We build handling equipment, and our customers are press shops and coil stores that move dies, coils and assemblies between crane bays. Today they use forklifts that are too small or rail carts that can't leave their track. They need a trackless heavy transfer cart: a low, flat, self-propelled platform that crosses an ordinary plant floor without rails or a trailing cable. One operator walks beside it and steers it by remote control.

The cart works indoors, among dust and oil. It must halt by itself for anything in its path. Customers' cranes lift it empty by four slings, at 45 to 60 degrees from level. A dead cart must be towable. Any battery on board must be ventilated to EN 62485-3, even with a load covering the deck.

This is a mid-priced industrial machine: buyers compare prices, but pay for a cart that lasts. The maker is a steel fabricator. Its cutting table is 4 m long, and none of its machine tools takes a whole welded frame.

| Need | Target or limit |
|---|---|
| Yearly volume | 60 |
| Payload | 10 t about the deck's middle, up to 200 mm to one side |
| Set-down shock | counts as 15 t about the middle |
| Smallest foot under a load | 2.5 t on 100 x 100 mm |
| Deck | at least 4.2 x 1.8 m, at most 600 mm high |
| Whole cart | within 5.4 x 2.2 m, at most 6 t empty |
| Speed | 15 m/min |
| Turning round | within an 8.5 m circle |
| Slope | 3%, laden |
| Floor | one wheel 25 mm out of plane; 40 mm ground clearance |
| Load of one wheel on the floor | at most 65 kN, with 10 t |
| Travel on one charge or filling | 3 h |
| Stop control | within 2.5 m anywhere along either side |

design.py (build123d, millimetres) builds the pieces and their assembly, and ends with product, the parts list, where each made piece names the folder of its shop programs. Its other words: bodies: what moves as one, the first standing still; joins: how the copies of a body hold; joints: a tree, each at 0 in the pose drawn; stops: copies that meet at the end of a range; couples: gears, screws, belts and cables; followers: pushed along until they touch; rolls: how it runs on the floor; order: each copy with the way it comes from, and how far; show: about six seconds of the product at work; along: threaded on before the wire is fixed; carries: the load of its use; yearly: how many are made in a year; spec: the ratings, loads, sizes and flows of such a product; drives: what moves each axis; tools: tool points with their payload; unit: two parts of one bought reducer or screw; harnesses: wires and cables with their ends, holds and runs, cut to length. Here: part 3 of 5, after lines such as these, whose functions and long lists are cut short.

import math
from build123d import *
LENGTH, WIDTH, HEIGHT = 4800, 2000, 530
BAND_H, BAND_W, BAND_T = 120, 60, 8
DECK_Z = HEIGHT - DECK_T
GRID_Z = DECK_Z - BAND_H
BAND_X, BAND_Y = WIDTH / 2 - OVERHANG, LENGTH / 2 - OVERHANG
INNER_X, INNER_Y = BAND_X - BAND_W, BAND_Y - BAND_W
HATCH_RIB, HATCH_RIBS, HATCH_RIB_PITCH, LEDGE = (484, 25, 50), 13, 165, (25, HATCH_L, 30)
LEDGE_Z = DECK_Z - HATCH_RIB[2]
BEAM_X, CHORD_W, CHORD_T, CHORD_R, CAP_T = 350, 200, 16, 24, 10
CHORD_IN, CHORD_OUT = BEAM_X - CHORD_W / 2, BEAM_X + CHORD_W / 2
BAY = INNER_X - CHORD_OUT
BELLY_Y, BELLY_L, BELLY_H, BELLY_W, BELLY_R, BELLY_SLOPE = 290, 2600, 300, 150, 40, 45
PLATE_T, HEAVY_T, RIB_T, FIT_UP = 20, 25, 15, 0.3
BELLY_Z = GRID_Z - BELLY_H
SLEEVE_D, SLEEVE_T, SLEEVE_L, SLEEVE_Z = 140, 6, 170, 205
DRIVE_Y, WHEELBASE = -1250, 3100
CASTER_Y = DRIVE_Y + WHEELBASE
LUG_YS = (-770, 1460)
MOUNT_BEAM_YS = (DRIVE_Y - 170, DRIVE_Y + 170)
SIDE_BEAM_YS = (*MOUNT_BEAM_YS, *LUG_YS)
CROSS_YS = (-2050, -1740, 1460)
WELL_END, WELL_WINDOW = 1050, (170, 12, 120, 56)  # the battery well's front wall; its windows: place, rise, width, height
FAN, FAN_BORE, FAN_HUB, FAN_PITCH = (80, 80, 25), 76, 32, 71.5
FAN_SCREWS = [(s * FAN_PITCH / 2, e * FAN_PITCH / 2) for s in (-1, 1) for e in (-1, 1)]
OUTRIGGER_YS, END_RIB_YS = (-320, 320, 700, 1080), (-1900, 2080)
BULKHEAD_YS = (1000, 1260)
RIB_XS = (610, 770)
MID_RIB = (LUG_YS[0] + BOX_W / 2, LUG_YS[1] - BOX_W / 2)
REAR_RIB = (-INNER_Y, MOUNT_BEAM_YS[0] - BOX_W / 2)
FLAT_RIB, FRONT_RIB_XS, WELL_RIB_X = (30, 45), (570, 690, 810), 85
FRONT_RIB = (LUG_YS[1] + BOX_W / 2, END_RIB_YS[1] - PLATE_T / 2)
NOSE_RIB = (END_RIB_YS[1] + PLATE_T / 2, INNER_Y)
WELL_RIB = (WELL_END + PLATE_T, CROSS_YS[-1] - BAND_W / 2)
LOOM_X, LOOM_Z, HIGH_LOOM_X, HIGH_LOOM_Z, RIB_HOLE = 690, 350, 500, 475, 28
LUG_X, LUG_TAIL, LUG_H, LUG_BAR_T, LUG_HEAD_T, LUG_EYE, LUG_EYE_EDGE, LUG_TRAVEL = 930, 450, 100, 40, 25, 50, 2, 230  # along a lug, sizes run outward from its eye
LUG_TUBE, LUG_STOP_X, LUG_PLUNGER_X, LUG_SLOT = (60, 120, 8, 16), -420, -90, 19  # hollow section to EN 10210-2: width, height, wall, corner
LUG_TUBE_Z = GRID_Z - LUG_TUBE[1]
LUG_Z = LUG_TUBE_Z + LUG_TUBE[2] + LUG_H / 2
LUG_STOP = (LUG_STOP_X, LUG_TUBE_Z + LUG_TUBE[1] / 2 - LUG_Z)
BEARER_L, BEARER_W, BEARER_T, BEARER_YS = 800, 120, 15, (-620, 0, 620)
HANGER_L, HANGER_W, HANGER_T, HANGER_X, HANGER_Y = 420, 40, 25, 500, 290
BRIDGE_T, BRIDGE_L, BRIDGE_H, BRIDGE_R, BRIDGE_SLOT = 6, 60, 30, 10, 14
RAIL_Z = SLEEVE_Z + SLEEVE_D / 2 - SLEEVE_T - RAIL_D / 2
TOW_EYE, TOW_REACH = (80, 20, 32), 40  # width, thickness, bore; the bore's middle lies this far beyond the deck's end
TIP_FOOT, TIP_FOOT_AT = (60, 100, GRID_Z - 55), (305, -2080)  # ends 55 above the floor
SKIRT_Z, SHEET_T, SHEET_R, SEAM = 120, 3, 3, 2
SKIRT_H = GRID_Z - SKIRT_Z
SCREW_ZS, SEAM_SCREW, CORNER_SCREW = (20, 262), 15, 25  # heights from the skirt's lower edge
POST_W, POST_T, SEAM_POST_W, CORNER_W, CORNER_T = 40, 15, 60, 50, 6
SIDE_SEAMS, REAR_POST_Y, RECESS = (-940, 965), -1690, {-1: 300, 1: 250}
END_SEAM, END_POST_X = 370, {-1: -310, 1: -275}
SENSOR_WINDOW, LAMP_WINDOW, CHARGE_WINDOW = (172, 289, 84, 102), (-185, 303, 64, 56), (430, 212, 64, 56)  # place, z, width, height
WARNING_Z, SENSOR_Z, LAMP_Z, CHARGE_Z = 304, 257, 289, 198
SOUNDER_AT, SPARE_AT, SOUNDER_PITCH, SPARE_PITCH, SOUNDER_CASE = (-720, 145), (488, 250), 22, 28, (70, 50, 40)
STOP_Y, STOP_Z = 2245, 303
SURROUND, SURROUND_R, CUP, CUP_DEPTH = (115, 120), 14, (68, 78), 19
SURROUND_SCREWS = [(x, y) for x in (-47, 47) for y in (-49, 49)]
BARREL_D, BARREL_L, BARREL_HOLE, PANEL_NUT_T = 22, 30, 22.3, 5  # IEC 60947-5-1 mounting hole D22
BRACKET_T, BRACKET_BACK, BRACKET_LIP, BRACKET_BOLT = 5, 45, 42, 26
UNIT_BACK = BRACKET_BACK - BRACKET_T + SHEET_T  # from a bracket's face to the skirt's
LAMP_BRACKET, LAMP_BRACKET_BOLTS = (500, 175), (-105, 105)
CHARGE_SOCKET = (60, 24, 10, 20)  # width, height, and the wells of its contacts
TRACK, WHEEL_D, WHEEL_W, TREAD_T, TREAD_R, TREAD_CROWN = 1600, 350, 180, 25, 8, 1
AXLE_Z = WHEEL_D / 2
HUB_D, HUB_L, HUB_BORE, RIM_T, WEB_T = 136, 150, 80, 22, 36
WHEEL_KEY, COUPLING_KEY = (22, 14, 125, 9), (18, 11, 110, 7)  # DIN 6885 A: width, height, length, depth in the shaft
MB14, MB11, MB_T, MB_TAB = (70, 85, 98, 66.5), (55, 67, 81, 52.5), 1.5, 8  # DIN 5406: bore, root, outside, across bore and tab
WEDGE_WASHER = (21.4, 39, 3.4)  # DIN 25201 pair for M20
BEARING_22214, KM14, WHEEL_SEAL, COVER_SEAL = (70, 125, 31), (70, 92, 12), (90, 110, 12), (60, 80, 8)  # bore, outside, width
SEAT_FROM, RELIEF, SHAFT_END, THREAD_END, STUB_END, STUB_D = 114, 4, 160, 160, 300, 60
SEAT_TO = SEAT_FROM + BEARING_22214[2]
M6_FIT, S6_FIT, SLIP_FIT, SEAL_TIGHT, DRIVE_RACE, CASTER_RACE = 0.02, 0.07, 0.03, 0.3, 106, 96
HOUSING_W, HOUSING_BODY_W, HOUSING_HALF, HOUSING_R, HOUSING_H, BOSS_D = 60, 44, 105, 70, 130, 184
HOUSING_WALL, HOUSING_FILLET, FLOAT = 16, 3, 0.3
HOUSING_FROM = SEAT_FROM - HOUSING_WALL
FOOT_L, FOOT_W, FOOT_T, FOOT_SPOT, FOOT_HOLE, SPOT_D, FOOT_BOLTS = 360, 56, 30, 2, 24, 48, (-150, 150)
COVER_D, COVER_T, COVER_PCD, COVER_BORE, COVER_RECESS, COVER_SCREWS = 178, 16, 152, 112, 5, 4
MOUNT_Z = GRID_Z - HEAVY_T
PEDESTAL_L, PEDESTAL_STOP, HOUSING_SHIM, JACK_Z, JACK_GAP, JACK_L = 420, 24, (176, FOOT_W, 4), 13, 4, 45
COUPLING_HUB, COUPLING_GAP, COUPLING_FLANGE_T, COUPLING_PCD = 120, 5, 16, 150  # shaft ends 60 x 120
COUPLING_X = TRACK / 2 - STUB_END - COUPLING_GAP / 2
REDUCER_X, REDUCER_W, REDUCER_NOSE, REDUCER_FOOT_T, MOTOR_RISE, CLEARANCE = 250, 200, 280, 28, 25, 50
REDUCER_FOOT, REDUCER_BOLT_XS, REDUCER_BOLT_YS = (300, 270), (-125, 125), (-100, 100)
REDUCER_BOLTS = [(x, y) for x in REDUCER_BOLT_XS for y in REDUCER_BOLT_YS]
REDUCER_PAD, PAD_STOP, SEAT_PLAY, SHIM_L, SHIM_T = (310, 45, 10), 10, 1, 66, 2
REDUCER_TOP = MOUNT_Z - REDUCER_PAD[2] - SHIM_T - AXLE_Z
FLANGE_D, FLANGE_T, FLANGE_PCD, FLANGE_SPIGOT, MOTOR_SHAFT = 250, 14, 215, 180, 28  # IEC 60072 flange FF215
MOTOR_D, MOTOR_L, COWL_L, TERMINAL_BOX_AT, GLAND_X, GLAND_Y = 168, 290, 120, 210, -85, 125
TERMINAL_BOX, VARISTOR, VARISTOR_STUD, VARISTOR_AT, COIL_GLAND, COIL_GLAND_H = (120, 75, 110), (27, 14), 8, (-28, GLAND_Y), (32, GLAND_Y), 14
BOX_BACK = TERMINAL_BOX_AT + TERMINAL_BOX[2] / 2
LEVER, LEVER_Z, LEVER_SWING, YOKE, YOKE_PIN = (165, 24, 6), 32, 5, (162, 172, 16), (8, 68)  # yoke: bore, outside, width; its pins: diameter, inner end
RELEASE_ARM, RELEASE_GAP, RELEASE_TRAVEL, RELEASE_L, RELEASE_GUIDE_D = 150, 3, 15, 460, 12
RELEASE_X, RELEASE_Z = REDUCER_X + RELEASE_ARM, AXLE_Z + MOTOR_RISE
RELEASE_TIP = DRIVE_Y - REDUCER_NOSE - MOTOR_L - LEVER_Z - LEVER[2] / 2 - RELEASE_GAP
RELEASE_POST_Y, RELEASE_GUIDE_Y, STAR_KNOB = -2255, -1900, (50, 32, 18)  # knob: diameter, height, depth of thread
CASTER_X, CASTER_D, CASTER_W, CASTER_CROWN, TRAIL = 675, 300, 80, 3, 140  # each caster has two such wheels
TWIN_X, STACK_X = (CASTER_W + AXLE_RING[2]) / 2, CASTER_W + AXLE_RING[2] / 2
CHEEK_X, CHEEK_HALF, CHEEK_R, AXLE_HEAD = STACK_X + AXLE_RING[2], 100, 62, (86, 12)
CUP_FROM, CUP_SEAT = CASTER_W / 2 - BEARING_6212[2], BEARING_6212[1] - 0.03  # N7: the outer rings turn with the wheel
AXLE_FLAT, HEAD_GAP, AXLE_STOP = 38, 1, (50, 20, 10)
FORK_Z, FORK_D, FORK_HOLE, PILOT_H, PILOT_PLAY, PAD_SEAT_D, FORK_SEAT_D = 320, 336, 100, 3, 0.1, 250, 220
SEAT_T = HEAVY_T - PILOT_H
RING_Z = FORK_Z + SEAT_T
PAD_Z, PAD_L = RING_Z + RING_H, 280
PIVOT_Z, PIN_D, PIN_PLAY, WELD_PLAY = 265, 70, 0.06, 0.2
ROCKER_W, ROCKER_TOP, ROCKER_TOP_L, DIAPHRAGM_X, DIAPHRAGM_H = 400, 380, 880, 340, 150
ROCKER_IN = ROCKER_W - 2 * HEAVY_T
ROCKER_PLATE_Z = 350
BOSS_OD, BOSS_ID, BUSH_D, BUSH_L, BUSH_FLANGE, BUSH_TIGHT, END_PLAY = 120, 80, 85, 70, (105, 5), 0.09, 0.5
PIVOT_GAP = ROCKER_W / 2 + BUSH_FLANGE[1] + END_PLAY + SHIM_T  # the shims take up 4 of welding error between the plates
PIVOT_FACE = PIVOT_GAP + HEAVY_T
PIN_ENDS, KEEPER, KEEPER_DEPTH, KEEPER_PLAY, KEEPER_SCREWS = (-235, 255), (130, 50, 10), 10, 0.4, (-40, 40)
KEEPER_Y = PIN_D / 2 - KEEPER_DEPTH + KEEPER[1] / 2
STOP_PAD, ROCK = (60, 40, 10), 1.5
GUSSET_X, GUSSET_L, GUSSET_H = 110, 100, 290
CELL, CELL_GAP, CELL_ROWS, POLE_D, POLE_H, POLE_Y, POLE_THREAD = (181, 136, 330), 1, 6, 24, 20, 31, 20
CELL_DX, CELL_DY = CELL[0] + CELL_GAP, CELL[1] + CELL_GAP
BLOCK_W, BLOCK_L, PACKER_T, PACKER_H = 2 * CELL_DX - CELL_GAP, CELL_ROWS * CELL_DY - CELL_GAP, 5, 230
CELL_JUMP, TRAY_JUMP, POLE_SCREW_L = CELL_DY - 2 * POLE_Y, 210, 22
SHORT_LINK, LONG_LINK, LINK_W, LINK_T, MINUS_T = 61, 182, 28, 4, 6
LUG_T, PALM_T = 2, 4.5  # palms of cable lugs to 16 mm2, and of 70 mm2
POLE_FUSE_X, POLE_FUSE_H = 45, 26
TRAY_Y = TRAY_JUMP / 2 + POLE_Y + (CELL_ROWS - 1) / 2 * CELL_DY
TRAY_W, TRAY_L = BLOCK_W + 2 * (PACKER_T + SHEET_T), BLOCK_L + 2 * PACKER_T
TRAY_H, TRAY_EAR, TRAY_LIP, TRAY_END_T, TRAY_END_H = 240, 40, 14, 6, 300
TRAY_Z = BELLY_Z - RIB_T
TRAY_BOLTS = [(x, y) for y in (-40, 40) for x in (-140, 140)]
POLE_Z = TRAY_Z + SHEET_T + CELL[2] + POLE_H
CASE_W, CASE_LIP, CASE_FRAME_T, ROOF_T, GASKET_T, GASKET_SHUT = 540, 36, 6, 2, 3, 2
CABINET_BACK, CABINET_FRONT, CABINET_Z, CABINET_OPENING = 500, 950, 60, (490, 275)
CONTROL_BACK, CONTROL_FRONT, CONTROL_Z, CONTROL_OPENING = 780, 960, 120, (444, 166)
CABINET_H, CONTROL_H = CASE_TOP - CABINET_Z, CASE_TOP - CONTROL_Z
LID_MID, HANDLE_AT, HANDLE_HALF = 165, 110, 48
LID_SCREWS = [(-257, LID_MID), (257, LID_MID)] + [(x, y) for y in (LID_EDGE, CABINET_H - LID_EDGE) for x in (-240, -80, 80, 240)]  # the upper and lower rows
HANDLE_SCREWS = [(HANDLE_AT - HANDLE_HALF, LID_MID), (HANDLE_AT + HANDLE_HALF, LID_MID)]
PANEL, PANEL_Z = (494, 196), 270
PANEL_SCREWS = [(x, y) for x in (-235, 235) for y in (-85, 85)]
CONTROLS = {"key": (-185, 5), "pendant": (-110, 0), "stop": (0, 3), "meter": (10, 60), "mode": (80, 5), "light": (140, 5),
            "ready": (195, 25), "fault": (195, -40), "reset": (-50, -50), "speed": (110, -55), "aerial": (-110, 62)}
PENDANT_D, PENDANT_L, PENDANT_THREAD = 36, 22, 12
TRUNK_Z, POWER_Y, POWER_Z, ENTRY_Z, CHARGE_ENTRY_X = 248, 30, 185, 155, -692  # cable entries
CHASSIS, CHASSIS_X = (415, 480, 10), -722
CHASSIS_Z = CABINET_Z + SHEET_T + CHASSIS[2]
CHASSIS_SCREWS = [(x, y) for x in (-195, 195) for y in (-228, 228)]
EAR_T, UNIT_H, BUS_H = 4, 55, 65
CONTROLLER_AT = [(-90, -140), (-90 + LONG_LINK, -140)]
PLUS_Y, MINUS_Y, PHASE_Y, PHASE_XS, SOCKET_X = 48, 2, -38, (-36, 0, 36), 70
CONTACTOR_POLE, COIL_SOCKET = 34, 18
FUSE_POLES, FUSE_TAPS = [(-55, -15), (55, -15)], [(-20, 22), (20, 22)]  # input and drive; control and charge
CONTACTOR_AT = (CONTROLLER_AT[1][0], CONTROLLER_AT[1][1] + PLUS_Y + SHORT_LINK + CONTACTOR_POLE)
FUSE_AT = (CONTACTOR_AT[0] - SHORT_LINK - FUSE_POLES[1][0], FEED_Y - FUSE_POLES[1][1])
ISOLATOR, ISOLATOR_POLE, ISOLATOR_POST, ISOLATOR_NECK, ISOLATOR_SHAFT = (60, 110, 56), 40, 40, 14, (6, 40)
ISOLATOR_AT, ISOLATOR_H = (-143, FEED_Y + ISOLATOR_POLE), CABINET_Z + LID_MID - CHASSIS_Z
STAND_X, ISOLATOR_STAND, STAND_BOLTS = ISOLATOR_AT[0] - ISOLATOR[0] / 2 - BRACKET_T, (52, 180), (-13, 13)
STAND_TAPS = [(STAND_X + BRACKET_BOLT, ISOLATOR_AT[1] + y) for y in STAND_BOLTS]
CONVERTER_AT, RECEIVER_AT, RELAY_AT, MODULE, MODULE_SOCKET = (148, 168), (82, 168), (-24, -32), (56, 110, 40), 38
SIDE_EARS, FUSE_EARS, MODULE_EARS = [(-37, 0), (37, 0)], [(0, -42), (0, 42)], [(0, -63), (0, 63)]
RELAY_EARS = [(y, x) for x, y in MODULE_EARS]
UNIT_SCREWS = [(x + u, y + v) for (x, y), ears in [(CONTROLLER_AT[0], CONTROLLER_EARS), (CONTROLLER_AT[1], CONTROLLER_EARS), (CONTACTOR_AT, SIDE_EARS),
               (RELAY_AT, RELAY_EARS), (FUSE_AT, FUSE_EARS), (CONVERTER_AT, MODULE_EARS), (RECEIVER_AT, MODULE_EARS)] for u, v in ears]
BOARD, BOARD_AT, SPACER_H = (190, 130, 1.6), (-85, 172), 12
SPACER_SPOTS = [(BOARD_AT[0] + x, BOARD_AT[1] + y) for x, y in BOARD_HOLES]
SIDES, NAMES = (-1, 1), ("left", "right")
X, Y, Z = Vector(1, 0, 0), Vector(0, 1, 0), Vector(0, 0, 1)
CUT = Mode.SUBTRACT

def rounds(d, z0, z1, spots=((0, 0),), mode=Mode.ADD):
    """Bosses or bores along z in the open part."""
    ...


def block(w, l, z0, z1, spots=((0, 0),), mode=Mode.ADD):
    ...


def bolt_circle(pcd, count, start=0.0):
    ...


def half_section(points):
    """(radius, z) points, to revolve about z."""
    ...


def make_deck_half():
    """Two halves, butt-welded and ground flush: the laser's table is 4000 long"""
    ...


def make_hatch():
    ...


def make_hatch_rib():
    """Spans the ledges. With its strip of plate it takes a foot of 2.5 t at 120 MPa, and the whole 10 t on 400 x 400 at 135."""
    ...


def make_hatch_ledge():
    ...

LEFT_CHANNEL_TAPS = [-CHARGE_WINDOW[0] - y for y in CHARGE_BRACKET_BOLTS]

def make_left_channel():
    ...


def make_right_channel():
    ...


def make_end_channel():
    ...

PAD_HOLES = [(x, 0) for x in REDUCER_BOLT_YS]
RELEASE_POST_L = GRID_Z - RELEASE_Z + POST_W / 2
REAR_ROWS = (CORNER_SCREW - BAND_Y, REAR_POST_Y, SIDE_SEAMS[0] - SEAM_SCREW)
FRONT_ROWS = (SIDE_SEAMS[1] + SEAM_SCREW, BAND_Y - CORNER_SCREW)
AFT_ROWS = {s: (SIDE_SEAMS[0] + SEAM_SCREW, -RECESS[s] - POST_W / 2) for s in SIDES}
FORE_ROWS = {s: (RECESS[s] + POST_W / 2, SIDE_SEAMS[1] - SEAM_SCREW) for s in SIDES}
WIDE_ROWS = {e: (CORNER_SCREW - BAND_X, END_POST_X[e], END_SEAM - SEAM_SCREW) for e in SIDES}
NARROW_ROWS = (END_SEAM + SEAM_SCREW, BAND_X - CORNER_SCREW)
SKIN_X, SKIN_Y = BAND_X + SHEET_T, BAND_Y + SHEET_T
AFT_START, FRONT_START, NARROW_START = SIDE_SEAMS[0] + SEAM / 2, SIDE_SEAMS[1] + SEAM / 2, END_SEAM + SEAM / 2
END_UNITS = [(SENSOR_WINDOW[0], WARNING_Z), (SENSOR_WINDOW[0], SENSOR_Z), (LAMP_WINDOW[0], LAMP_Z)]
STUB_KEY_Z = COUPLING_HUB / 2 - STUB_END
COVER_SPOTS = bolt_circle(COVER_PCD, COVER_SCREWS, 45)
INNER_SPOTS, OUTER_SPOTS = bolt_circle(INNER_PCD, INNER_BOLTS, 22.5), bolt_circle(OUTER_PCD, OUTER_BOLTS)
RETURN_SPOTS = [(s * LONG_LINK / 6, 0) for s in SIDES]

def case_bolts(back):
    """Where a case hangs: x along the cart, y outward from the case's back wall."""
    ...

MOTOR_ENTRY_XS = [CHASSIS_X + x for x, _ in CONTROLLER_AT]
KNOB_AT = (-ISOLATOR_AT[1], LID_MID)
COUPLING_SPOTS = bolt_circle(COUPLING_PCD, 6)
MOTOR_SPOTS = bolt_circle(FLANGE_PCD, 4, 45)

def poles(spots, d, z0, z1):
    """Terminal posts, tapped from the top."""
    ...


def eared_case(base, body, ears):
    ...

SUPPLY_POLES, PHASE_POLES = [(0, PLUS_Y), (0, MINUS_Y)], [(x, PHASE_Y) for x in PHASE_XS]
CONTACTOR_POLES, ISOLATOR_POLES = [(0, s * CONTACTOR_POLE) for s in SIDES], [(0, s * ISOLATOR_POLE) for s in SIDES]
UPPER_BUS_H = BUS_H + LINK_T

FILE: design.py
def make_isolator():
    """Its neck and square shaft point along -x, to the knob on the lid."""
    with BuildPart() as part:
        Box(*ISOLATOR)
        poles(ISOLATOR_POLES, 10, ISOLATOR[2] / 2, ISOLATOR_POST)
        with Locations(Plane((-ISOLATOR[0] / 2, 0, 0), x_dir=Y, z_dir=-X)):
            rounds(BARREL_D, 0, ISOLATOR_NECK)
            block(ISOLATOR_SHAFT[0], ISOLATOR_SHAFT[0], 0, ISOLATOR_SHAFT[1])
    return part.part


def make_isolator_knob():
    with BuildPart() as part:
        rounds(BARREL_D, -BARREL_L, 0)
        rounds(40, 0, 8)
        block(10, 40, 8, 26)
        block(ISOLATOR_SHAFT[0] + 0.2, ISOLATOR_SHAFT[0] + 0.2, -BARREL_L, -5, mode=CUT)
    return part.part


def make_fuse_block():
    """One input; drive, control and charge fuses, under a cover, lead to the other three posts."""
    with BuildPart() as part:
        eared_case((140, 98), (140, 70, UNIT_H), FUSE_EARS)
        poles(FUSE_POLES, 10, UNIT_H, UPPER_BUS_H)
        poles(FUSE_TAPS, 8, UNIT_H, UPPER_BUS_H)
        block(72, 40, UNIT_H, UNIT_H + 10, [(0, -12)])
    return part.part


def make_safety_relay():
    """The middle socket takes supply, loops and reset; each outer one is the contact for a brake."""
    with BuildPart() as part:
        eared_case((140, 56), (MODULE[1], MODULE[0], UNIT_H), RELAY_EARS)
        block(18, 10, UNIT_H - 9, UNIT_H, mode=CUT)
        block(10, 10, UNIT_H - 9, UNIT_H, [(s * MODULE_SOCKET, 0) for s in SIDES], CUT)
    return part.part


def make_converter():
    with BuildPart() as part:
        eared_case((56, 140), MODULE, MODULE_EARS)
        block(10, 10, MODULE[2] - 9, MODULE[2], [(0, s * MODULE_SOCKET) for s in SIDES], CUT)
        block(4, 50, MODULE[2] - 8, MODULE[2], [(x, 0) for x in range(-20, 21, 8)], CUT)
    return part.part


def make_radio_receiver():
    with BuildPart() as part:
        eared_case((56, 140), MODULE, MODULE_EARS)
        block(18, 10, MODULE[2] - 9, MODULE[2], [(0, MODULE_SOCKET)], CUT)
        rounds(6, MODULE[2], MODULE[2] + 8, [(0, -MODULE_SOCKET)])
    return part.part


def plug_socket(z0, z1):
    """IEC 61076-2-101 M12, with its contact carrier."""
    rounds(12, z0, z1, mode=CUT)
    rounds(8, z0, z1)


def barrel():
    rounds(BARREL_D, -BARREL_L, 0)
    plug_socket(-BARREL_L, 9 - BARREL_L)


def make_stop_button():
    with BuildPart() as part:
        barrel()
        revolve(half_section([(0, 0), (15, 0), (15, 8), (10, 8), (10, 15), (20, 15), (20, 26, 6), (0, 28)]), Axis.Z)
    return part.part


LENS_D, LENS_H, LENS_GROOVE, LENS_GROOVE_YS = 54, 40, 2, (-12, -4, 4, 12)


def make_warning_lamp():
    """Level grooves in its lens spread the light."""
    with BuildPart() as part:
        barrel()
        revolve(half_section([(0, 0), (LENS_D / 2, 0), (LENS_D / 2, 8), (25, 8), (24, LENS_H, 14), (0, LENS_H)]), Axis.Z)
        block(LENS_D, LENS_GROOVE, LENS_H - LENS_GROOVE, LENS_H, [(0, y) for y in LENS_GROOVE_YS], CUT)
    return part.part


def window_unit(w, h, eye_d, eye_depth=3):
    """A flat housing that reaches through its window, with two eyes or contacts in its face."""
    with BuildPart() as part:
        barrel()
        with BuildSketch():
            RectangleRounded(w, h, 7)
        extrude(amount=UNIT_BACK + 3)
        rounds(eye_d, UNIT_BACK + 3 - eye_depth, UNIT_BACK + 3, [(s * w / 4, 0) for s in SIDES], CUT)
    return part.part


def make_obstacle_sensor():
    return window_unit(80, 34, 14)


def make_night_lamp():
    return window_unit(60, 24, 14)


def make_charging_socket():
    return window_unit(*CHARGE_SOCKET)


def make_charging_cap():
    """Its two pegs plug the wells of the contacts."""
    w, h, well, _ = CHARGE_SOCKET
    with BuildPart() as part:
        with BuildSketch():
            RectangleRounded(w, h, 7)
        extrude(amount=3)
        rounds(well + SEAL_TIGHT, -10, 0, [(s * w / 4, 0) for s in SIDES])
    return part.part


SOUNDER_TAPS = [(0, s * SOUNDER_PITCH / 2) for s in SIDES]


def make_sounder():
    """Its mouth, on +y, looks down into the open at the skirt's lower edge."""
    w, h, deep = SOUNDER_CASE
    with BuildPart() as part:
        block(w, h, 0, deep)
        rounds(6, 0, 15, SOUNDER_TAPS, CUT)
        plug_socket(deep - 9, deep)
        with Locations(Plane((0, h / 2, deep / 2), z_dir=Y)):
            rounds(5, -5, 0, bolt_circle(24, 8), CUT)
    return part.part


def make_aerial():
    """Stands outside the steel, on the control panel, which is its ground plane."""
    with BuildPart() as part:
        with BuildSketch():
            SlotOverall(110, 28)
        extrude(amount=30)
        fillet(part.edges().group_by(Axis.Z)[-1], 8)
        rounds(BARREL_D, 8 - BARREL_L, 0)
        rounds(6, -BARREL_L, 0)
    return part.part


def make_key_switch():
    with BuildPart() as part:
        barrel()
        rounds(29, 0, 9)
        block(2.5, 22, 9, 28)
    return part.part


def make_selector():
    with BuildPart() as part:
        barrel()
        rounds(29, 0, 10)
        block(7, 27, 10, 24)
    return part.part


def make_reset_button():
    with BuildPart() as part:
        barrel()
        rounds(29, 0, 9)
        rounds(22, 9, 13)
    return part.part


def make_speed_knob():
    with BuildPart() as part:
        barrel()
        revolve(half_section([(0, 0), (15, 0), (15, 5), (11, 5), (10, 22, 2), (0, 22)]), Axis.Z)
    return part.part


def make_pilot_lamp():
    with BuildPart() as part:
        barrel()
        revolve(half_section([(0, 0), (14, 0), (14, 5), (12, 5), (12, 14, 6), (0, 14)]), Axis.Z)
    return part.part


def make_voltmeter():
    with BuildPart() as part:
        barrel()
        rounds(48, 0, 7)
        block(32, 14, 6, 7, mode=CUT)
    return part.part


def make_pendant_socket():
    with BuildPart() as part:
        barrel()
        rounds(50, 0, 4)
        rounds(PENDANT_D, 4, PENDANT_L)
        rounds(3, 12, PENDANT_L, bolt_circle(22, 12), CUT)
    return part.part


def make_pendant_cap():
    """Closes both stop loops while the pendant is off."""
    with BuildPart() as part:
        rounds(PENDANT_D + 6, -PENDANT_THREAD, 4)
        chamfer(part.edges().group_by(Axis.Z)[-1], 1.5)
        rounds(PENDANT_D, -PENDANT_THREAD, 0, mode=CUT)
    return part.part


# ======== Places

def at(x=0, y=0, z=0, up=Z, along=None):
    """A place whose z points up that way, and whose x points along."""
    return Plane((x, y, z), x_dir=along or (Y * up.X if up.X else X), z_dir=up).location


def lengthwise(x, y, z):
    """For an upright plate that runs along the cart; its thickness lies toward +x."""
    return at(x, y, z, X, Y)


def crosswise(side, x, y, z, t):
    """For an upright plate that runs outward on that side, centred on y."""
    return at(side * x, y + side * t / 2, z, Y * -side, X * side)


def spread(places, spots, z=0):
    return [place * Pos(x, y, z) for place in places for x, y in spots]


def lifted(places, z):
    return [place * Pos(0, 0, z) for place in places]


FLIP = Rot(180, 0, 0)
GRID_MID = GRID_Z + BAND_H / 2
AXLES = [at(s * TRACK / 2, DRIVE_Y, AXLE_Z, X * s, Z) for s in SIDES]
WHEEL_FACES = [at(s * TRACK / 2, DRIVE_Y, AXLE_Z, X * s * way) for s in SIDES for way in SIDES]  # inner, outer
HOUSINGS = [face * Pos(0, 0, HOUSING_FROM + HOUSING_W / 2 - FLOAT * (k % 2)) for k, face in enumerate(WHEEL_FACES)]
COVERS = lifted(HOUSINGS, HOUSING_W / 2)
PEDESTALS = [housing * at(0, HOUSING_H + HOUSING_SHIM[2], 0, -Y) for housing in HOUSINGS]
REDUCERS = [at(s * REDUCER_X, DRIVE_Y, AXLE_Z) for s in SIDES]
HOUSING_FEET = [housing * at(x, HOUSING_H - FOOT_T, 0, -Y) for housing in HOUSINGS for x in FOOT_BOLTS]
REDUCER_FEET = [place * FLIP for place in spread(REDUCERS, REDUCER_BOLTS, REDUCER_TOP - REDUCER_FOOT_T)]
REDUCER_SEATS = [reducer * at(x, 0, REDUCER_TOP + SHIM_T, -Z, Y) for reducer in REDUCERS for x in REDUCER_BOLT_XS]
COUPLINGS = [at(s * COUPLING_X, DRIVE_Y, AXLE_Z, X * s * way, Z) for s in SIDES for way in SIDES]  # the reducer's half, the wheel's
LUGS = [crosswise(s, LUG_X, y, LUG_Z, 0) for s in SIDES for y in LUG_YS]
LUG_TUBES = [at(s * LUG_X, y, LUG_TUBE_Z + LUG_TUBE[1] / 2, X * s, Y * -s) for s in SIDES for y in LUG_YS]
PLUNGERS = [tube * at(LUG_TUBE[0] / 2 - LUG_TUBE[2], 0, LUG_PLUNGER_X, X) for tube in LUG_TUBES]
MOTORS = [at(s * REDUCER_X, DRIVE_Y - REDUCER_NOSE, AXLE_Z + MOTOR_RISE, -Y) for s in SIDES]
TAILS = [motor * Pos(0, 0, MOTOR_L) * Rot(0, 0, turn) for motor, turn in zip(MOTORS, (180, 0))]  # both levers point outward
LEVERS, VARISTORS = lifted(TAILS, LEVER_Z), spread(MOTORS, [VARISTOR_AT], BOX_BACK)
RELEASES = [at(s * RELEASE_X, RELEASE_TIP, RELEASE_Z, Y) for s in SIDES]
WELL_FAN = at(0, WELL_END, GRID_MID, -Y)
SWIVELS = [at(s * CASTER_X, CASTER_Y) for s in SIDES]
CASTERS = [at(s * CASTER_X, CASTER_Y - TRAIL, CASTER_D / 2, X * s, Z) for s in SIDES]
TWINS = [caster * Pos(0, 0, way * TWIN_X) for caster in CASTERS for way in SIDES]  # inner, outer
TWIN_FACES = [twin * turn for twin in TWINS for turn in (FLIP, Pos())]
CHEEKS = [[at(s * (CASTER_X + way * (CHEEK_X + PLATE_T / 2)) + PLATE_T / 2, CASTER_Y - TRAIL, CASTER_D / 2, -X) for s in SIDES] for way in SIDES]
PIVOT = at(0, CASTER_Y, PIVOT_Z, Y, Z)
KEEPER_AT = at(0, CASTER_Y + PIVOT_FACE, PIVOT_Z + KEEPER_Y, Y)
TRAYS = [at(0, e * TRAY_Y, TRAY_Z, along=X * e) for e in SIDES]
CELL_SPOTS = [(s * CELL_DX / 2, (k - (CELL_ROWS - 1) / 2) * CELL_DY) for s in SIDES for k in range(CELL_ROWS)]
CELL_LINKS = [at(s * CELL_DX / 2, e * TRAY_Y + (k - CELL_ROWS / 2) * CELL_DY, POLE_Z, along=Y) for e in SIDES for s in SIDES for k in range(1, CELL_ROWS)]
ROW_LINKS = [at(0, e * (2 * TRAY_Y - TRAY_JUMP / 2), POLE_Z) for e in SIDES]
TRAY_LINKS = [at(CELL_DX / 2, 0, POLE_Z, along=Y)]
POLE_FUSE = at(-CELL_DX / 2, TRAY_JUMP / 2, POLE_Z)
BATTERY_POLES = [(-CELL_DX / 2, -TRAY_JUMP / 2, POLE_Z), (POLE_FUSE_X - CELL_DX / 2, TRAY_JUMP / 2, POLE_Z + POLE_FUSE_H)]  # minus, and plus behind its fuse
CABINET = at(-CABINET_BACK - SHEET_T, 0, CABINET_Z, along=Y)
CONTROL = at(CONTROL_BACK + SHEET_T, 0, CONTROL_Z, along=-Y)
LID = at(SHEET_T - CABINET_FRONT, 0, CABINET_Z, -X)
PANEL_FACE = at(CONTROL_FRONT, 0, PANEL_Z, X)
ON_PANEL = {name: PANEL_FACE * Pos(spot) for name, spot in CONTROLS.items()}
SURROUNDS = [at(s * SKIN_X, e * STOP_Y, STOP_Z, X * s) for e in SIDES for s in SIDES]
STOPS = lifted(SURROUNDS, -CUP_DEPTH) + [ON_PANEL["stop"]]
WARNINGS, SENSORS, LAMPS = ([at(x, e * (SKIN_Y - UNIT_BACK), z, Y * e) for e in SIDES] for x, z in END_UNITS)
CHARGER = at(UNIT_BACK - SKIN_X, CHARGE_WINDOW[0], CHARGE_Z, -X)
SOUNDER, SPARE = (at(x, -BAND_Y, z, Y) for x, z in (SOUNDER_AT, SPARE_AT))


def on_chassis(unit, spot=(0, 0), z=0):
    return CHASSIS_X + unit[0] + spot[0], unit[1] + spot[1], CHASSIS_Z + z


def both_ends(links, pitch):
    return spread(links, [(s * pitch / 2, 0) for s in SIDES], LINK_T)


BUS_BARS = [at(*on_chassis(CONTROLLER_AT[0], (LONG_LINK / 2, y), BUS_H)) for y in (PLUS_Y, MINUS_Y)]
BUS_LINKS = [at(*on_chassis(CONTACTOR_AT, (0, -CONTACTOR_POLE - SHORT_LINK / 2), UPPER_BUS_H), along=Y), at(*on_chassis(CONTACTOR_AT, (-SHORT_LINK / 2, CONTACTOR_POLE), UPPER_BUS_H))]
BATTERY_RETURN = on_chassis(CONTROLLER_AT[0], (0, MINUS_Y), BUS_H + MINUS_T)
CONTROL_RETURN, CHARGE_RETURN = (place.position for place in spread(BUS_BARS[1:], RETURN_SPOTS, MINUS_T))
ISOLATOR_OUT, ISOLATOR_IN = (on_chassis(ISOLATOR_AT, pole, ISOLATOR_H + ISOLATOR_POST) for pole in ISOLATOR_POLES)
FUSE_IN = on_chassis(FUSE_AT, FUSE_POLES[0], UPPER_BUS_H)
CONTROL_TAP, CHARGE_TAP = (on_chassis(FUSE_AT, spot, UPPER_BUS_H) for spot in FUSE_TAPS)
PHASES = [[on_chassis(unit, spot, BUS_H) for spot in PHASE_POLES] for unit in CONTROLLER_AT]

# Tie bridges: the member that each is welded to, its place, the way the loom runs there, and the way it stands out.
END_LOOM_Y = 2200

BRIDGES = {
    "left 1": ("Lug tube-1", (-700, LUG_YS[0], LUG_TUBE_Z), -Y, -Z),
    "left 2": ("Drive mount-1", (-580, DRIVE_Y + 170, MOUNT_Z), -Y, -Z),
    "left 3": ("Drive mount-1", (-580, DRIVE_Y - 170, MOUNT_Z), -Y, -Z),
    "right 1": ("Lug tube-1", (-560, LUG_YS[0], LUG_TUBE_Z), -Y, -Z),
    "right 2": ("Drive mount-1", (-505, DRIVE_Y + 170, MOUNT_Z), -Y, -Z),
    "right 3": ("Drive mount-1", (-505, DRIVE_Y - 170, MOUNT_Z), -Y, -Z),
    "right 4": ("Main chord-1", (-BEAM_X, -1610, GRID_Z), X, -Z),
    "rear 1": ("Lug tube-3", (620, LUG_YS[0], LUG_TUBE_Z), -Y, -Z),
    "rear 2": ("Drive mount-2", (550, DRIVE_Y + 170, MOUNT_Z), -Y, -Z),
    "rear 3": ("Drive mount-2", (550, DRIVE_Y - 170, MOUNT_Z), -Y, -Z),
    "rear 4": ("Rear rib-3", (RIB_XS[0], -1740, GRID_Z), -Y, -Z),
    "rear 5": ("Rear rib-3", (RIB_XS[0], -2040, GRID_Z), -Y, -Z),
    "rear 6": ("Main chord-2", (BEAM_X, -END_LOOM_Y, GRID_Z), -X, -Z),
    "rear 7": ("Main chord-1", (-BEAM_X, -END_LOOM_Y, GRID_Z), -X, -Z),
    "front 1": ("Belly web-4", (BEAM_X + BELLY_W / 2, LUG_YS[1], LOOM_Z + 20), Y, X),
    "front 2": ("Deck half-2", (HIGH_LOOM_X, CASTER_Y - 200, DECK_Z), Y, -Z),
    "front 3": ("Deck half-2", (HIGH_LOOM_X, CASTER_Y + 50, DECK_Z), Y, -Z),
    "front 6": ("Main chord-2", (BEAM_X, END_LOOM_Y, GRID_Z), -X, -Z),
    "front 7": ("Main chord-1", (-BEAM_X, END_LOOM_Y, GRID_Z), -X, -Z),
    "black lead": ("Belly web-1", (BELLY_W / 2 - BEAM_X, -SLEEVE_D / 2, LOOM_Z), -Z, X),
    "red lead": ("Belly web-1", (BELLY_W / 2 - BEAM_X, SLEEVE_D / 2, LOOM_Z), -Z, X),
    **{f"fan {k + 1}": ("Belly web-3", (BEAM_X - BELLY_W / 2, y, LOOM_Z + 20), Y, -X) for k, y in enumerate((250, 570, 890))},
}

SIDE_ROWS = {s: (*REAR_ROWS, *AFT_ROWS[s], *FORE_ROWS[s], *FRONT_ROWS) for s in SIDES}
BACK_WALL_X, SIDE_WALL_Y = -CABINET_BACK - SHEET_T / 2, (CASE_W - SHEET_T) / 2

PLACES = {
    "Deck half": [at(z=DECK_Z, along=X * e) for e in SIDES],
    "Hatch": [at(z=DECK_Z)],
    "Hatch rib": [at(0, (k - (HATCH_RIBS - 1) / 2) * HATCH_RIB_PITCH, DECK_Z - HATCH_RIB[2] / 2) for k in range(HATCH_RIBS)],
    "Hatch ledge": [at(s * (CHORD_IN - LEDGE[0] / 2), 0, LEDGE_Z - LEDGE[2] / 2) for s in SIDES],
    "Left channel": [at(-BAND_X, 0, GRID_MID, -Y, -Z)],
    "Right channel": [at(BAND_X, 0, GRID_MID, Y, -Z)],
    "End channel": [at(0, e * BAND_Y, GRID_MID, X * -e, -Z) for e in SIDES],
    "Main chord": [at(s * BEAM_X, 0, GRID_MID, Y) for s in SIDES],
    "Chord cap": [at(s * BEAM_X, e * (INNER_Y - 2 * CAP_T), GRID_MID, Y * e) for s in SIDES for e in SIDES],
    "Belly web": [lengthwise(s * (BEAM_X + way * (BELLY_W - HEAVY_T) / 2) - HEAVY_T / 2, BELLY_Y, BELLY_Z) for s in SIDES for way in SIDES],
    "Belly flange": [at(s * BEAM_X, BELLY_Y, BELLY_Z - RIB_T / 2, along=Y) for s in SIDES],
    "Cable sleeve": [at(s * BEAM_X, 0, SLEEVE_Z, X) for s in SIDES],
    "Axle beam": [at(0, y, GRID_MID, X) for y in MOUNT_BEAM_YS],
    "Side beam": [at(s * (CHORD_OUT + BAY / 2), y, GRID_MID, X) for s in SIDES for y in SIDE_BEAM_YS],
    "Cross beam": [at(0, y - BAND_W / 2, GRID_MID, X, -Z) for y in CROSS_YS],
    "Vent beam": lifted([WELL_FAN], -PLATE_T),
    "Bulkhead": [crosswise(1, 0, y, BELLY_Z + BELLY_H / 2, PLATE_T) for y in BULKHEAD_YS],
    "Outrigger": [crosswise(s, CHORD_OUT, y, GRID_Z, PLATE_T) for s in SIDES for y in OUTRIGGER_YS],
    "Rear outrigger": [crosswise(s, CHORD_OUT, END_RIB_YS[0], GRID_Z, PLATE_T) for s in SIDES],
    "Front outrigger": [crosswise(s, CHORD_OUT, END_RIB_YS[1], GRID_Z, PLATE_T) for s in SIDES],
    "Middle rib": [lengthwise(s * x - RIB_T / 2, MID_RIB[0], GRID_Z) for s in SIDES for x in RIB_XS],
    "Rear rib": [lengthwise(s * x - RIB_T / 2, REAR_RIB[0], GRID_Z) for s in SIDES for x in RIB_XS],
    "Front rib": [at(s * x, sum(FRONT_RIB) / 2, DECK_Z - FLAT_RIB[1] / 2) for s in SIDES for x in FRONT_RIB_XS],
    "Nose rib": [at(s * x, sum(NOSE_RIB) / 2, DECK_Z - FLAT_RIB[1] / 2) for s in SIDES for x in FRONT_RIB_XS],
    "Well rib": [at(s * WELL_RIB_X, sum(WELL_RIB) / 2, DECK_Z - FLAT_RIB[1] / 2) for s in SIDES],
    "Drive mount": [at(0, DRIVE_Y, MOUNT_Z, along=X * s) for s in SIDES],
    "Pedestal": PEDESTALS,
    "Release post": [at(s * RELEASE_X, RELEASE_POST_Y, GRID_Z - RELEASE_POST_L / 2, -Y) for s in SIDES],
    "Release guide": [at(s * RELEASE_X, RELEASE_GUIDE_Y, GRID_Z - RELEASE_POST_L / 2, -Y) for s in SIDES],
    "Tip foot": [at(s * TIP_FOOT_AT[0], TIP_FOOT_AT[1], GRID_Z - TIP_FOOT[2] / 2) for s in SIDES],
    "Towing eye": [at(0, LENGTH / 2 + TOW_REACH, DECK_Z - TOW_EYE[1])],
    "Pivot plate": [crosswise(1, 0, CASTER_Y + e * (PIVOT_GAP + HEAVY_T / 2), PIVOT_Z, HEAVY_T) for e in SIDES],
    "Pivot tie": [lengthwise(s * GUSSET_X - PLATE_T / 2, CASTER_Y, GRID_MID) for s in SIDES],
    "Pivot gusset": [at(s * GUSSET_X - e * PLATE_T / 2, CASTER_Y + e * PIVOT_FACE, DECK_Z, X * e) for e in SIDES for s in SIDES],
    "Stop pad": [at(s * BEAM_X, CASTER_Y + e * (ROCKER_IN + HEAVY_T) / 2, GRID_Z - STOP_PAD[2] / 2) for s in SIDES for e in SIDES],
    "Reducer pad": REDUCER_SEATS,
    "Lug tube": LUG_TUBES,
    "Lifting lug": LUGS,
    "Lug stop screw": spread(LUGS, [LUG_STOP], LUG_BAR_T / 2),
    "Lug plunger": PLUNGERS,
    "Lock pin": PLUNGERS,
    "Plunger nut": lifted(PLUNGERS, LUG_TUBE[2]),
    "Tray bearer": [at(0, y, TRAY_Z - BEARER_T / 2) for y in BEARER_YS],
    "Hanger": [at(s * (HANGER_X + HANGER_L / 2), e * HANGER_Y, GRID_Z - HANGER_T / 2, along=X * s) for s in SIDES for e in SIDES],
    "Skirt post": [at(s * (BAND_X - POST_T / 2), y, SKIRT_Z + SKIRT_H / 2, X * s) for s in SIDES for y in (REAR_POST_Y, AFT_ROWS[s][1], FORE_ROWS[s][0])]
    + [at(END_POST_X[e], e * (BAND_Y - POST_T / 2), SKIRT_Z + SKIRT_H / 2, -Y) for e in SIDES],
    "Seam post": [at(s * (BAND_X - POST_T / 2), y, SKIRT_Z + SKIRT_H / 2, X * s) for s in SIDES for y in SIDE_SEAMS]
    + [at(END_SEAM, e * (BAND_Y - POST_T / 2), SKIRT_Z + SKIRT_H / 2, -Y) for e in SIDES],
    "Corner post": [at(s * BAND_X, e * BAND_Y, SKIRT_Z, along=X * -s if s == e else Y * -e) for e in SIDES for s in SIDES],
    "Tie bridge": lifted([at(*spot, way.cross(out), way) for _, spot, way, out in BRIDGES.values()], -BRIDGE_T / 2),
    "Loom rail": [at(0, 0, RAIL_Z, X)],

    "Drive skirt": [lengthwise(x, -BAND_Y, SKIRT_Z) for x in (-SKIN_X, BAND_X)],
    "Caster skirt": [lengthwise(x, FRONT_START, SKIRT_Z) for x in (-SKIN_X, BAND_X)],
    "Left aft skirt": [lengthwise(-SKIN_X, AFT_START, SKIRT_Z)],
    "Right aft skirt": [lengthwise(BAND_X, AFT_START, SKIRT_Z)],
    "Left fore skirt": [lengthwise(-SKIN_X, RECESS[-1], SKIRT_Z)],
    "Right fore skirt": [lengthwise(BAND_X, RECESS[1], SKIRT_Z)],
    "Rear wide skirt": [at(-SKIN_X, -BAND_Y, SKIRT_Z, -Y)],
    "Front wide skirt": [at(-SKIN_X, SKIN_Y, SKIRT_Z, -Y)],
    "Rear narrow skirt": [at(NARROW_START, -BAND_Y, SKIRT_Z, -Y)],
    "Front narrow skirt": [at(NARROW_START, SKIN_Y, SKIRT_Z, -Y)],
    "Side screw": [at(s * SKIN_X, y, SKIRT_Z + z, X * s) for s in SIDES for y in SIDE_ROWS[s] for z in SCREW_ZS],
    "End screw": [at(x, e * SKIN_Y, SKIRT_Z + z, Y * e) for e in SIDES for x in (*WIDE_ROWS[e], *NARROW_ROWS) for z in SCREW_ZS],
    "Stop surround": SURROUNDS,
    "Surround screw": spread(SURROUNDS, SURROUND_SCREWS, SHEET_T),
    "Surround nut": [place * FLIP for place in spread(SURROUNDS, SURROUND_SCREWS, -SHEET_T)],
    "Stop button": STOPS,
    "Stop nut": lifted(STOPS[:4], -SHEET_T),
    "Rear lamp bracket": [at(0, BRACKET_BACK - BAND_Y, GRID_Z, -Y, Z)],
    "Front lamp bracket": [at(0, BAND_Y - BRACKET_BACK, GRID_Z, Y, Z)],
    "Socket bracket": [at(BRACKET_BACK - BAND_X, CHARGE_WINDOW[0], GRID_Z, -X, Z)],
    "Bracket bolt": [at(x, e * (BAND_Y - BRACKET_BACK + BRACKET_BOLT), GRID_Z - BRACKET_T, -Z) for e in SIDES for x in LAMP_BRACKET_BOLTS]
    + [at(BRACKET_BACK - BRACKET_BOLT - BAND_X, -z, GRID_Z - BRACKET_T, -Z) for z in LEFT_CHANNEL_TAPS],
    "Warning lamp": WARNINGS,
    "Obstacle sensor": SENSORS,
    "Night lamp": LAMPS,
    "Charging socket": [CHARGER],
    "Charging cap": lifted([CHARGER], UNIT_BACK + 3),
    "Unit nut": lifted([place for units in zip(WARNINGS, SENSORS, LAMPS) for place in units] + [CHARGER], -BRACKET_T),
    "Sounder": [SOUNDER],
    "Aerial": [ON_PANEL["aerial"]],
    "Unit screw": [unit * Pos(0, s * pitch / 2, -SHEET_T) * FLIP for unit, pitch in ((SOUNDER, SOUNDER_PITCH), (SPARE, SPARE_PITCH)) for s in SIDES],
    "Blanking nut": spread([SPARE], [(0, s * SPARE_PITCH / 2) for s in SIDES]),

    "Drive wheel core": AXLES,
    "Drive tread": AXLES,
    "Drive shaft": AXLES,
    "Wheel key": [axle * at(HUB_BORE / 2 - WHEEL_KEY[3], 0, 0, X, Z) for axle in AXLES],
    "Coupling key": [axle * at(STUB_D / 2 - COUPLING_KEY[3], 0, z, X, Z) for axle in AXLES for z in (STUB_KEY_Z, STUB_KEY_Z - COUPLING_HUB - COUPLING_GAP)],
    "Wheel sleeve": lifted(AXLES, HUB_L / 2),
    "Bearing housing": HOUSINGS,
    "Housing seal": lifted(HOUSINGS, 1 - HOUSING_W / 2),  # lip toward the wheel: it keeps dirt out, and lifts to let spent grease go
    "Drive bearing inner": lifted(WHEEL_FACES, SEAT_FROM),
    "Drive bearing outer": lifted(WHEEL_FACES, SEAT_FROM),
    "Shaft washer": [at(*face.position, face.z_axis.direction, Z) * Pos(0, 0, SEAT_TO) for face in WHEEL_FACES],
    "Shaft nut": lifted(WHEEL_FACES, SEAT_TO + MB_T),
    "Inner cover": COVERS[0::2],
    "Outer cover": COVERS[1::2],
    "Cover seal": lifted(COVERS[0::2], COVER_T - COVER_SEAL[2] - 1),
    "Cover bolt": spread(COVERS, COVER_SPOTS, COVER_T),
    "Housing washer": HOUSING_FEET,
    "Housing bolt": lifted(HOUSING_FEET, WEDGE_WASHER[2]),
    "Housing shim": [pedestal * at(x, along=X * s) for pedestal in PEDESTALS for s, x in zip(SIDES, FOOT_BOLTS)],
    "Jack screw": [pedestal * at(s * (FOOT_L / 2 + JACK_L), 0, JACK_Z, X * s) for pedestal in PEDESTALS for s in SIDES],
    "Jack nut": [pedestal * at(s * PEDESTAL_L / 2, 0, JACK_Z, X * s) for pedestal in PEDESTALS for s in SIDES],
    "Grease nipple": [housing * at(HOUSING_HALF, 0, 0, X) for housing in HOUSINGS] + [at(0, CASTER_Y, PIVOT_Z - BOSS_OD / 2, -Z)],
    "Gear coupling": COUPLINGS,
    "Coupling ring": lifted(COUPLINGS[0::2], -COUPLING_GAP / 2),
    "Coupling bolt": spread(COUPLINGS[0::2], COUPLING_SPOTS, COUPLING_FLANGE_T),
    "Coupling nut": spread(COUPLINGS[1::2], COUPLING_SPOTS, COUPLING_FLANGE_T),
    "Reducer shim": spread(REDUCER_SEATS, PAD_HOLES),
    "Reducer case": REDUCERS,
    "Reducer output": [at(s * REDUCER_X, DRIVE_Y, AXLE_Z, X * s, Z) for s in SIDES],
    "Reducer input": MOTORS,
    "Reducer washer": REDUCER_FEET,
    "Reducer bolt": lifted(REDUCER_FEET, WEDGE_WASHER[2]),
    "Motor stator": MOTORS,
    "Motor rotor": MOTORS,
    "Hall board": MOTORS,
    "Brake disc": TAILS,
    "Brake plate": TAILS,
    "Brake coil": TAILS,
    "Brake lever": LEVERS,
    "Brake varistor": VARISTORS,
    "Release screw": RELEASES,
    "Release knob": [place * FLIP for place in lifted(RELEASES, STAR_KNOB[2] - RELEASE_L)],
    "Release nut": [at(s * RELEASE_X, y + e * POST_T / 2, RELEASE_Z, Y * e) for s in SIDES for y, e in ((RELEASE_GUIDE_Y, 1), (RELEASE_POST_Y - RELEASE_TRAVEL, -1))],
    "Motor fan": TAILS,
    "Fan cowl": TAILS,
    "Motor bolt": spread(MOTORS, MOTOR_SPOTS, FLANGE_T),

    "Rocker web": [crosswise(1, 0, CASTER_Y + e * (ROCKER_IN + HEAVY_T) / 2, PIVOT_Z, HEAVY_T) for e in SIDES],
    "Rocker top": [at(0, CASTER_Y, ROCKER_PLATE_Z)],
    "Rocker diaphragm": [at(s * DIAPHRAGM_X, CASTER_Y, ROCKER_PLATE_Z - DIAPHRAGM_H / 2, X * s) for s in SIDES],
    "Rocker pad": lifted(SWIVELS, PAD_Z - PILOT_H),
    "Rocker boss": [at(0, CASTER_Y, PIVOT_Z, Y, -Z)],
    "Pivot bush": [at(0, CASTER_Y + e * ROCKER_W / 2, PIVOT_Z, Y * e) for e in SIDES],
    "Pivot pin": [PIVOT],
    "Pivot shim": [at(0, CASTER_Y + e * PIVOT_GAP, PIVOT_Z, Y * -e) for e in SIDES],
    "Keeper plate": [KEEPER_AT],
    "Keeper bolt": spread([KEEPER_AT], [(x, 0) for x in KEEPER_SCREWS], KEEPER[2]),
    "Slewing inner ring": lifted(SWIVELS, RING_Z),
    "Slewing outer ring": lifted(SWIVELS, RING_Z),
    "Pad screw": spread(SWIVELS, INNER_SPOTS, PAD_Z + SEAT_T),
    "Fork screw": [place * FLIP for place in spread(SWIVELS, OUTER_SPOTS, FORK_Z)],
    "Fork plate": lifted(SWIVELS, FORK_Z),
    "Inner cheek": CHEEKS[0],
    "Outer cheek": CHEEKS[1],
    "Axle stop": [caster * at(AXLE_FLAT + FIT_UP + AXLE_STOP[1] / 2, 0, -CHEEK_X - PLATE_T - AXLE_STOP[2] / 2, along=Y) for caster in CASTERS],
    "Caster wheel core": TWINS,
    "Caster tread": TWINS,
    "Caster axle": CASTERS,
    "Caster bearing inner": lifted(TWIN_FACES, CUP_FROM),
    "Caster bearing outer": lifted(TWIN_FACES, CUP_FROM),
    "Distance sleeve": lifted(TWINS, -CUP_FROM),
    "Axle ring": lifted(TWINS, CASTER_W / 2),
    "Axle washer": lifted(CASTERS, CHEEK_X + PLATE_T),
    "Axle nut": lifted(CASTERS, CHEEK_X + PLATE_T + MB_T),

    "Battery tray": TRAYS,
    "Tray end": [tray * crosswise(1, 0, e * (TRAY_L + TRAY_END_T) / 2, SHEET_T, TRAY_END_T) for tray in TRAYS for e in SIDES],
    "Side packer": [tray * at(s * BLOCK_W / 2, 0, TRAY_H - PACKER_H / 2, X * s) for tray in TRAYS for s in SIDES],
    "End packer": [tray * at(0, e * BLOCK_L / 2, TRAY_H - PACKER_H / 2, Y * e) for tray in TRAYS for e in SIDES],
    "Tray bolt": [at(x, y, TRAY_Z + SHEET_T) for x, y in TRAY_BOLTS],
    "Cell": spread(TRAYS, CELL_SPOTS, SHEET_T),
    "Cell connector": CELL_LINKS,
    "Row connector": ROW_LINKS,
    "Tray connector": TRAY_LINKS,
    "Battery fuse": [POLE_FUSE],
    "Well fan": [WELL_FAN],
    "Fan screw": spread([WELL_FAN], FAN_SCREWS, FAN[2]),
    "Cell bolt": both_ends(CELL_LINKS, CELL_JUMP) + both_ends(ROW_LINKS, CELL_DX) + both_ends(TRAY_LINKS, TRAY_JUMP) + lifted([POLE_FUSE], LINK_T),
    "Pole bolt": lifted([at(*pole) for pole in (*BATTERY_POLES, BATTERY_RETURN, ISOLATOR_IN)], PALM_T),

    "Cabinet shell": [CABINET],
    "Cabinet back": [at(-CABINET_BACK, 0, CABINET_Z, -X)],
    "Cabinet frame": lifted([LID], -GASKET_SHUT - CASE_FRAME_T),
    "Cabinet roof": lifted([CABINET], CABINET_H),
    "Cabinet lid": [LID],
    "Lid gasket": lifted([LID], -GASKET_T),
    "Lid handle": [LID * Pos(HANDLE_AT, LID_MID, SHEET_T)],
    "Handle screw": [place * FLIP for place in spread([LID], HANDLE_SCREWS)],
    "Lid screw": spread([LID], LID_SCREWS, SHEET_T),
    "Isolator knob": spread([LID], [KNOB_AT], SHEET_T),
    "Isolator nut": [at(*on_chassis((STAND_X, ISOLATOR_AT[1]), z=ISOLATOR_H), X), LID * Pos(KNOB_AT)],
    "Control shell": [CONTROL],
    "Control back": [at(CONTROL_BACK, 0, CONTROL_Z, X)],
    "Control frame": [at(CONTROL_FRONT - SHEET_T - CASE_FRAME_T, 0, CONTROL_Z, X)],
    "Control roof": lifted([CONTROL], CONTROL_H),
    "Control panel": lifted([PANEL_FACE], -SHEET_T),
    "Panel screw": spread([PANEL_FACE], PANEL_SCREWS),
    "Case bolt": [place * FLIP for place in spread([CABINET], case_bolts(CABINET_BACK), CABINET_H - SHEET_T) + spread([CONTROL], case_bolts(CONTROL_BACK), CONTROL_H - SHEET_T)],
    "Key switch": [ON_PANEL["key"]],
    "Selector": [ON_PANEL["mode"], ON_PANEL["light"]],
    "Reset button": [ON_PANEL["reset"]],
    "Speed knob": [ON_PANEL["speed"]],
    "Pilot lamp": [ON_PANEL["ready"], ON_PANEL["fault"]],
    "Voltmeter": [ON_PANEL["meter"]],
    "Pendant socket": [ON_PANEL["pendant"]],
    "Pendant cap": lifted([ON_PANEL["pendant"]], PENDANT_L),
    "Panel nut": lifted(ON_PANEL.values(), -SHEET_T),
    "Heat plate": [at(CHASSIS_X, 0, CABINET_Z + SHEET_T)],
    "Heat plate screw": [at(*on_chassis(spot)) for spot in CHASSIS_SCREWS],
    "Floor nut": [at(*on_chassis(spot, z=CABINET_Z - CHASSIS_Z), -Z) for spot in CHASSIS_SCREWS],
    "Motor controller": [at(*on_chassis(unit)) for unit in CONTROLLER_AT],
    "Contactor": [at(*on_chassis(CONTACTOR_AT))],
    "Isolator": [at(*on_chassis(ISOLATOR_AT, z=ISOLATOR_H))],
    "Isolator stand": [at(*on_chassis((STAND_X, ISOLATOR_AT[1])), X, -Z)],
    "Stand bolt": [at(*on_chassis(spot, z=BRACKET_T)) for spot in STAND_TAPS],
    "Safety relay": [at(*on_chassis(RELAY_AT))],
    "Fuse block": [at(*on_chassis(FUSE_AT))],
    "Converter": [at(*on_chassis(CONVERTER_AT))],
    "Radio receiver": [at(*on_chassis(RECEIVER_AT))],
    "Switchgear screw": [at(*on_chassis(spot, z=EAR_T)) for spot in UNIT_SCREWS],
    "Short link": BUS_LINKS,
    "Long link": BUS_BARS[:1],
    "Minus bar": BUS_BARS[1:],
    "Riser bar": lifted([at(*FUSE_IN)], LINK_T / 2),
    "Bus bolt": both_ends(BUS_LINKS, SHORT_LINK) + [bar * Pos(s * LONG_LINK / 2, 0, t) for bar, s, t in zip(BUS_BARS, SIDES, (LINK_T, MINUS_T))]
    + lifted([at(*FUSE_IN), at(*ISOLATOR_OUT)], LINK_T),
    "Return screw": spread(BUS_BARS[1:], RETURN_SPOTS, MINUS_T + LUG_T),
    "Lug bolt": lifted([at(*pole) for pole in (*PHASES[0], *PHASES[1], CONTROL_TAP, CHARGE_TAP)], LUG_T),
    "Logic board": [at(*on_chassis(BOARD_AT, z=SPACER_H))],
    "Board spacer": [at(*on_chassis(spot)) for spot in SPACER_SPOTS],
    "Board screw": [at(*on_chassis(spot, z=SPACER_H + BOARD[2])) for spot in SPACER_SPOTS],
    "Conduit grommet": [at(x, -SIDE_WALL_Y, ENTRY_Z, -Y) for x in MOTOR_ENTRY_XS],
    "Trunk grommet": [at(BACK_WALL_X, s * POWER_Y, POWER_Z, X) for s in SIDES] + [at(CHARGE_ENTRY_X, SIDE_WALL_Y, ENTRY_Z, Y)],
    "Loom grommet": [at(BACK_WALL_X, 0, TRUNK_Z, X)],
    "Lead grommet": [at(CONTROL_BACK + SHEET_T / 2, 0, TRUNK_Z, X)],
    "Sleeve trim": [at(s * BEAM_X + e * SLEEVE_L / 2, 0, SLEEVE_Z, X * e) for e in SIDES for s in SIDES],
    "Rib grommet": [at(LOOM_X, y, LOOM_Z, Y * math.copysign(1, y)) for y in OUTRIGGER_YS] + [at(HIGH_LOOM_X, END_RIB_YS[1], HIGH_LOOM_Z, Y)],
}


def placed(name, piece):
    return [place * piece for place in PLACES[name]]


if __name__ == "__main__":
    assembly = Compound(children=[
        *placed("Deck half", make_deck_half()),  # Deck half
        *placed("Hatch", make_hatch()),  # Hatch

        *placed("Hatch rib", make_hatch_rib()),  # Hatch rib
        *placed("Hatch ledge", make_hatch_ledge()),  # Hatch ledge
        *placed("Left channel", make_left_channel()),  # Left channel
        *placed("Right channel", make_right_channel()),  # Right channel
        *placed("End channel", make_end_channel()),  # End channel
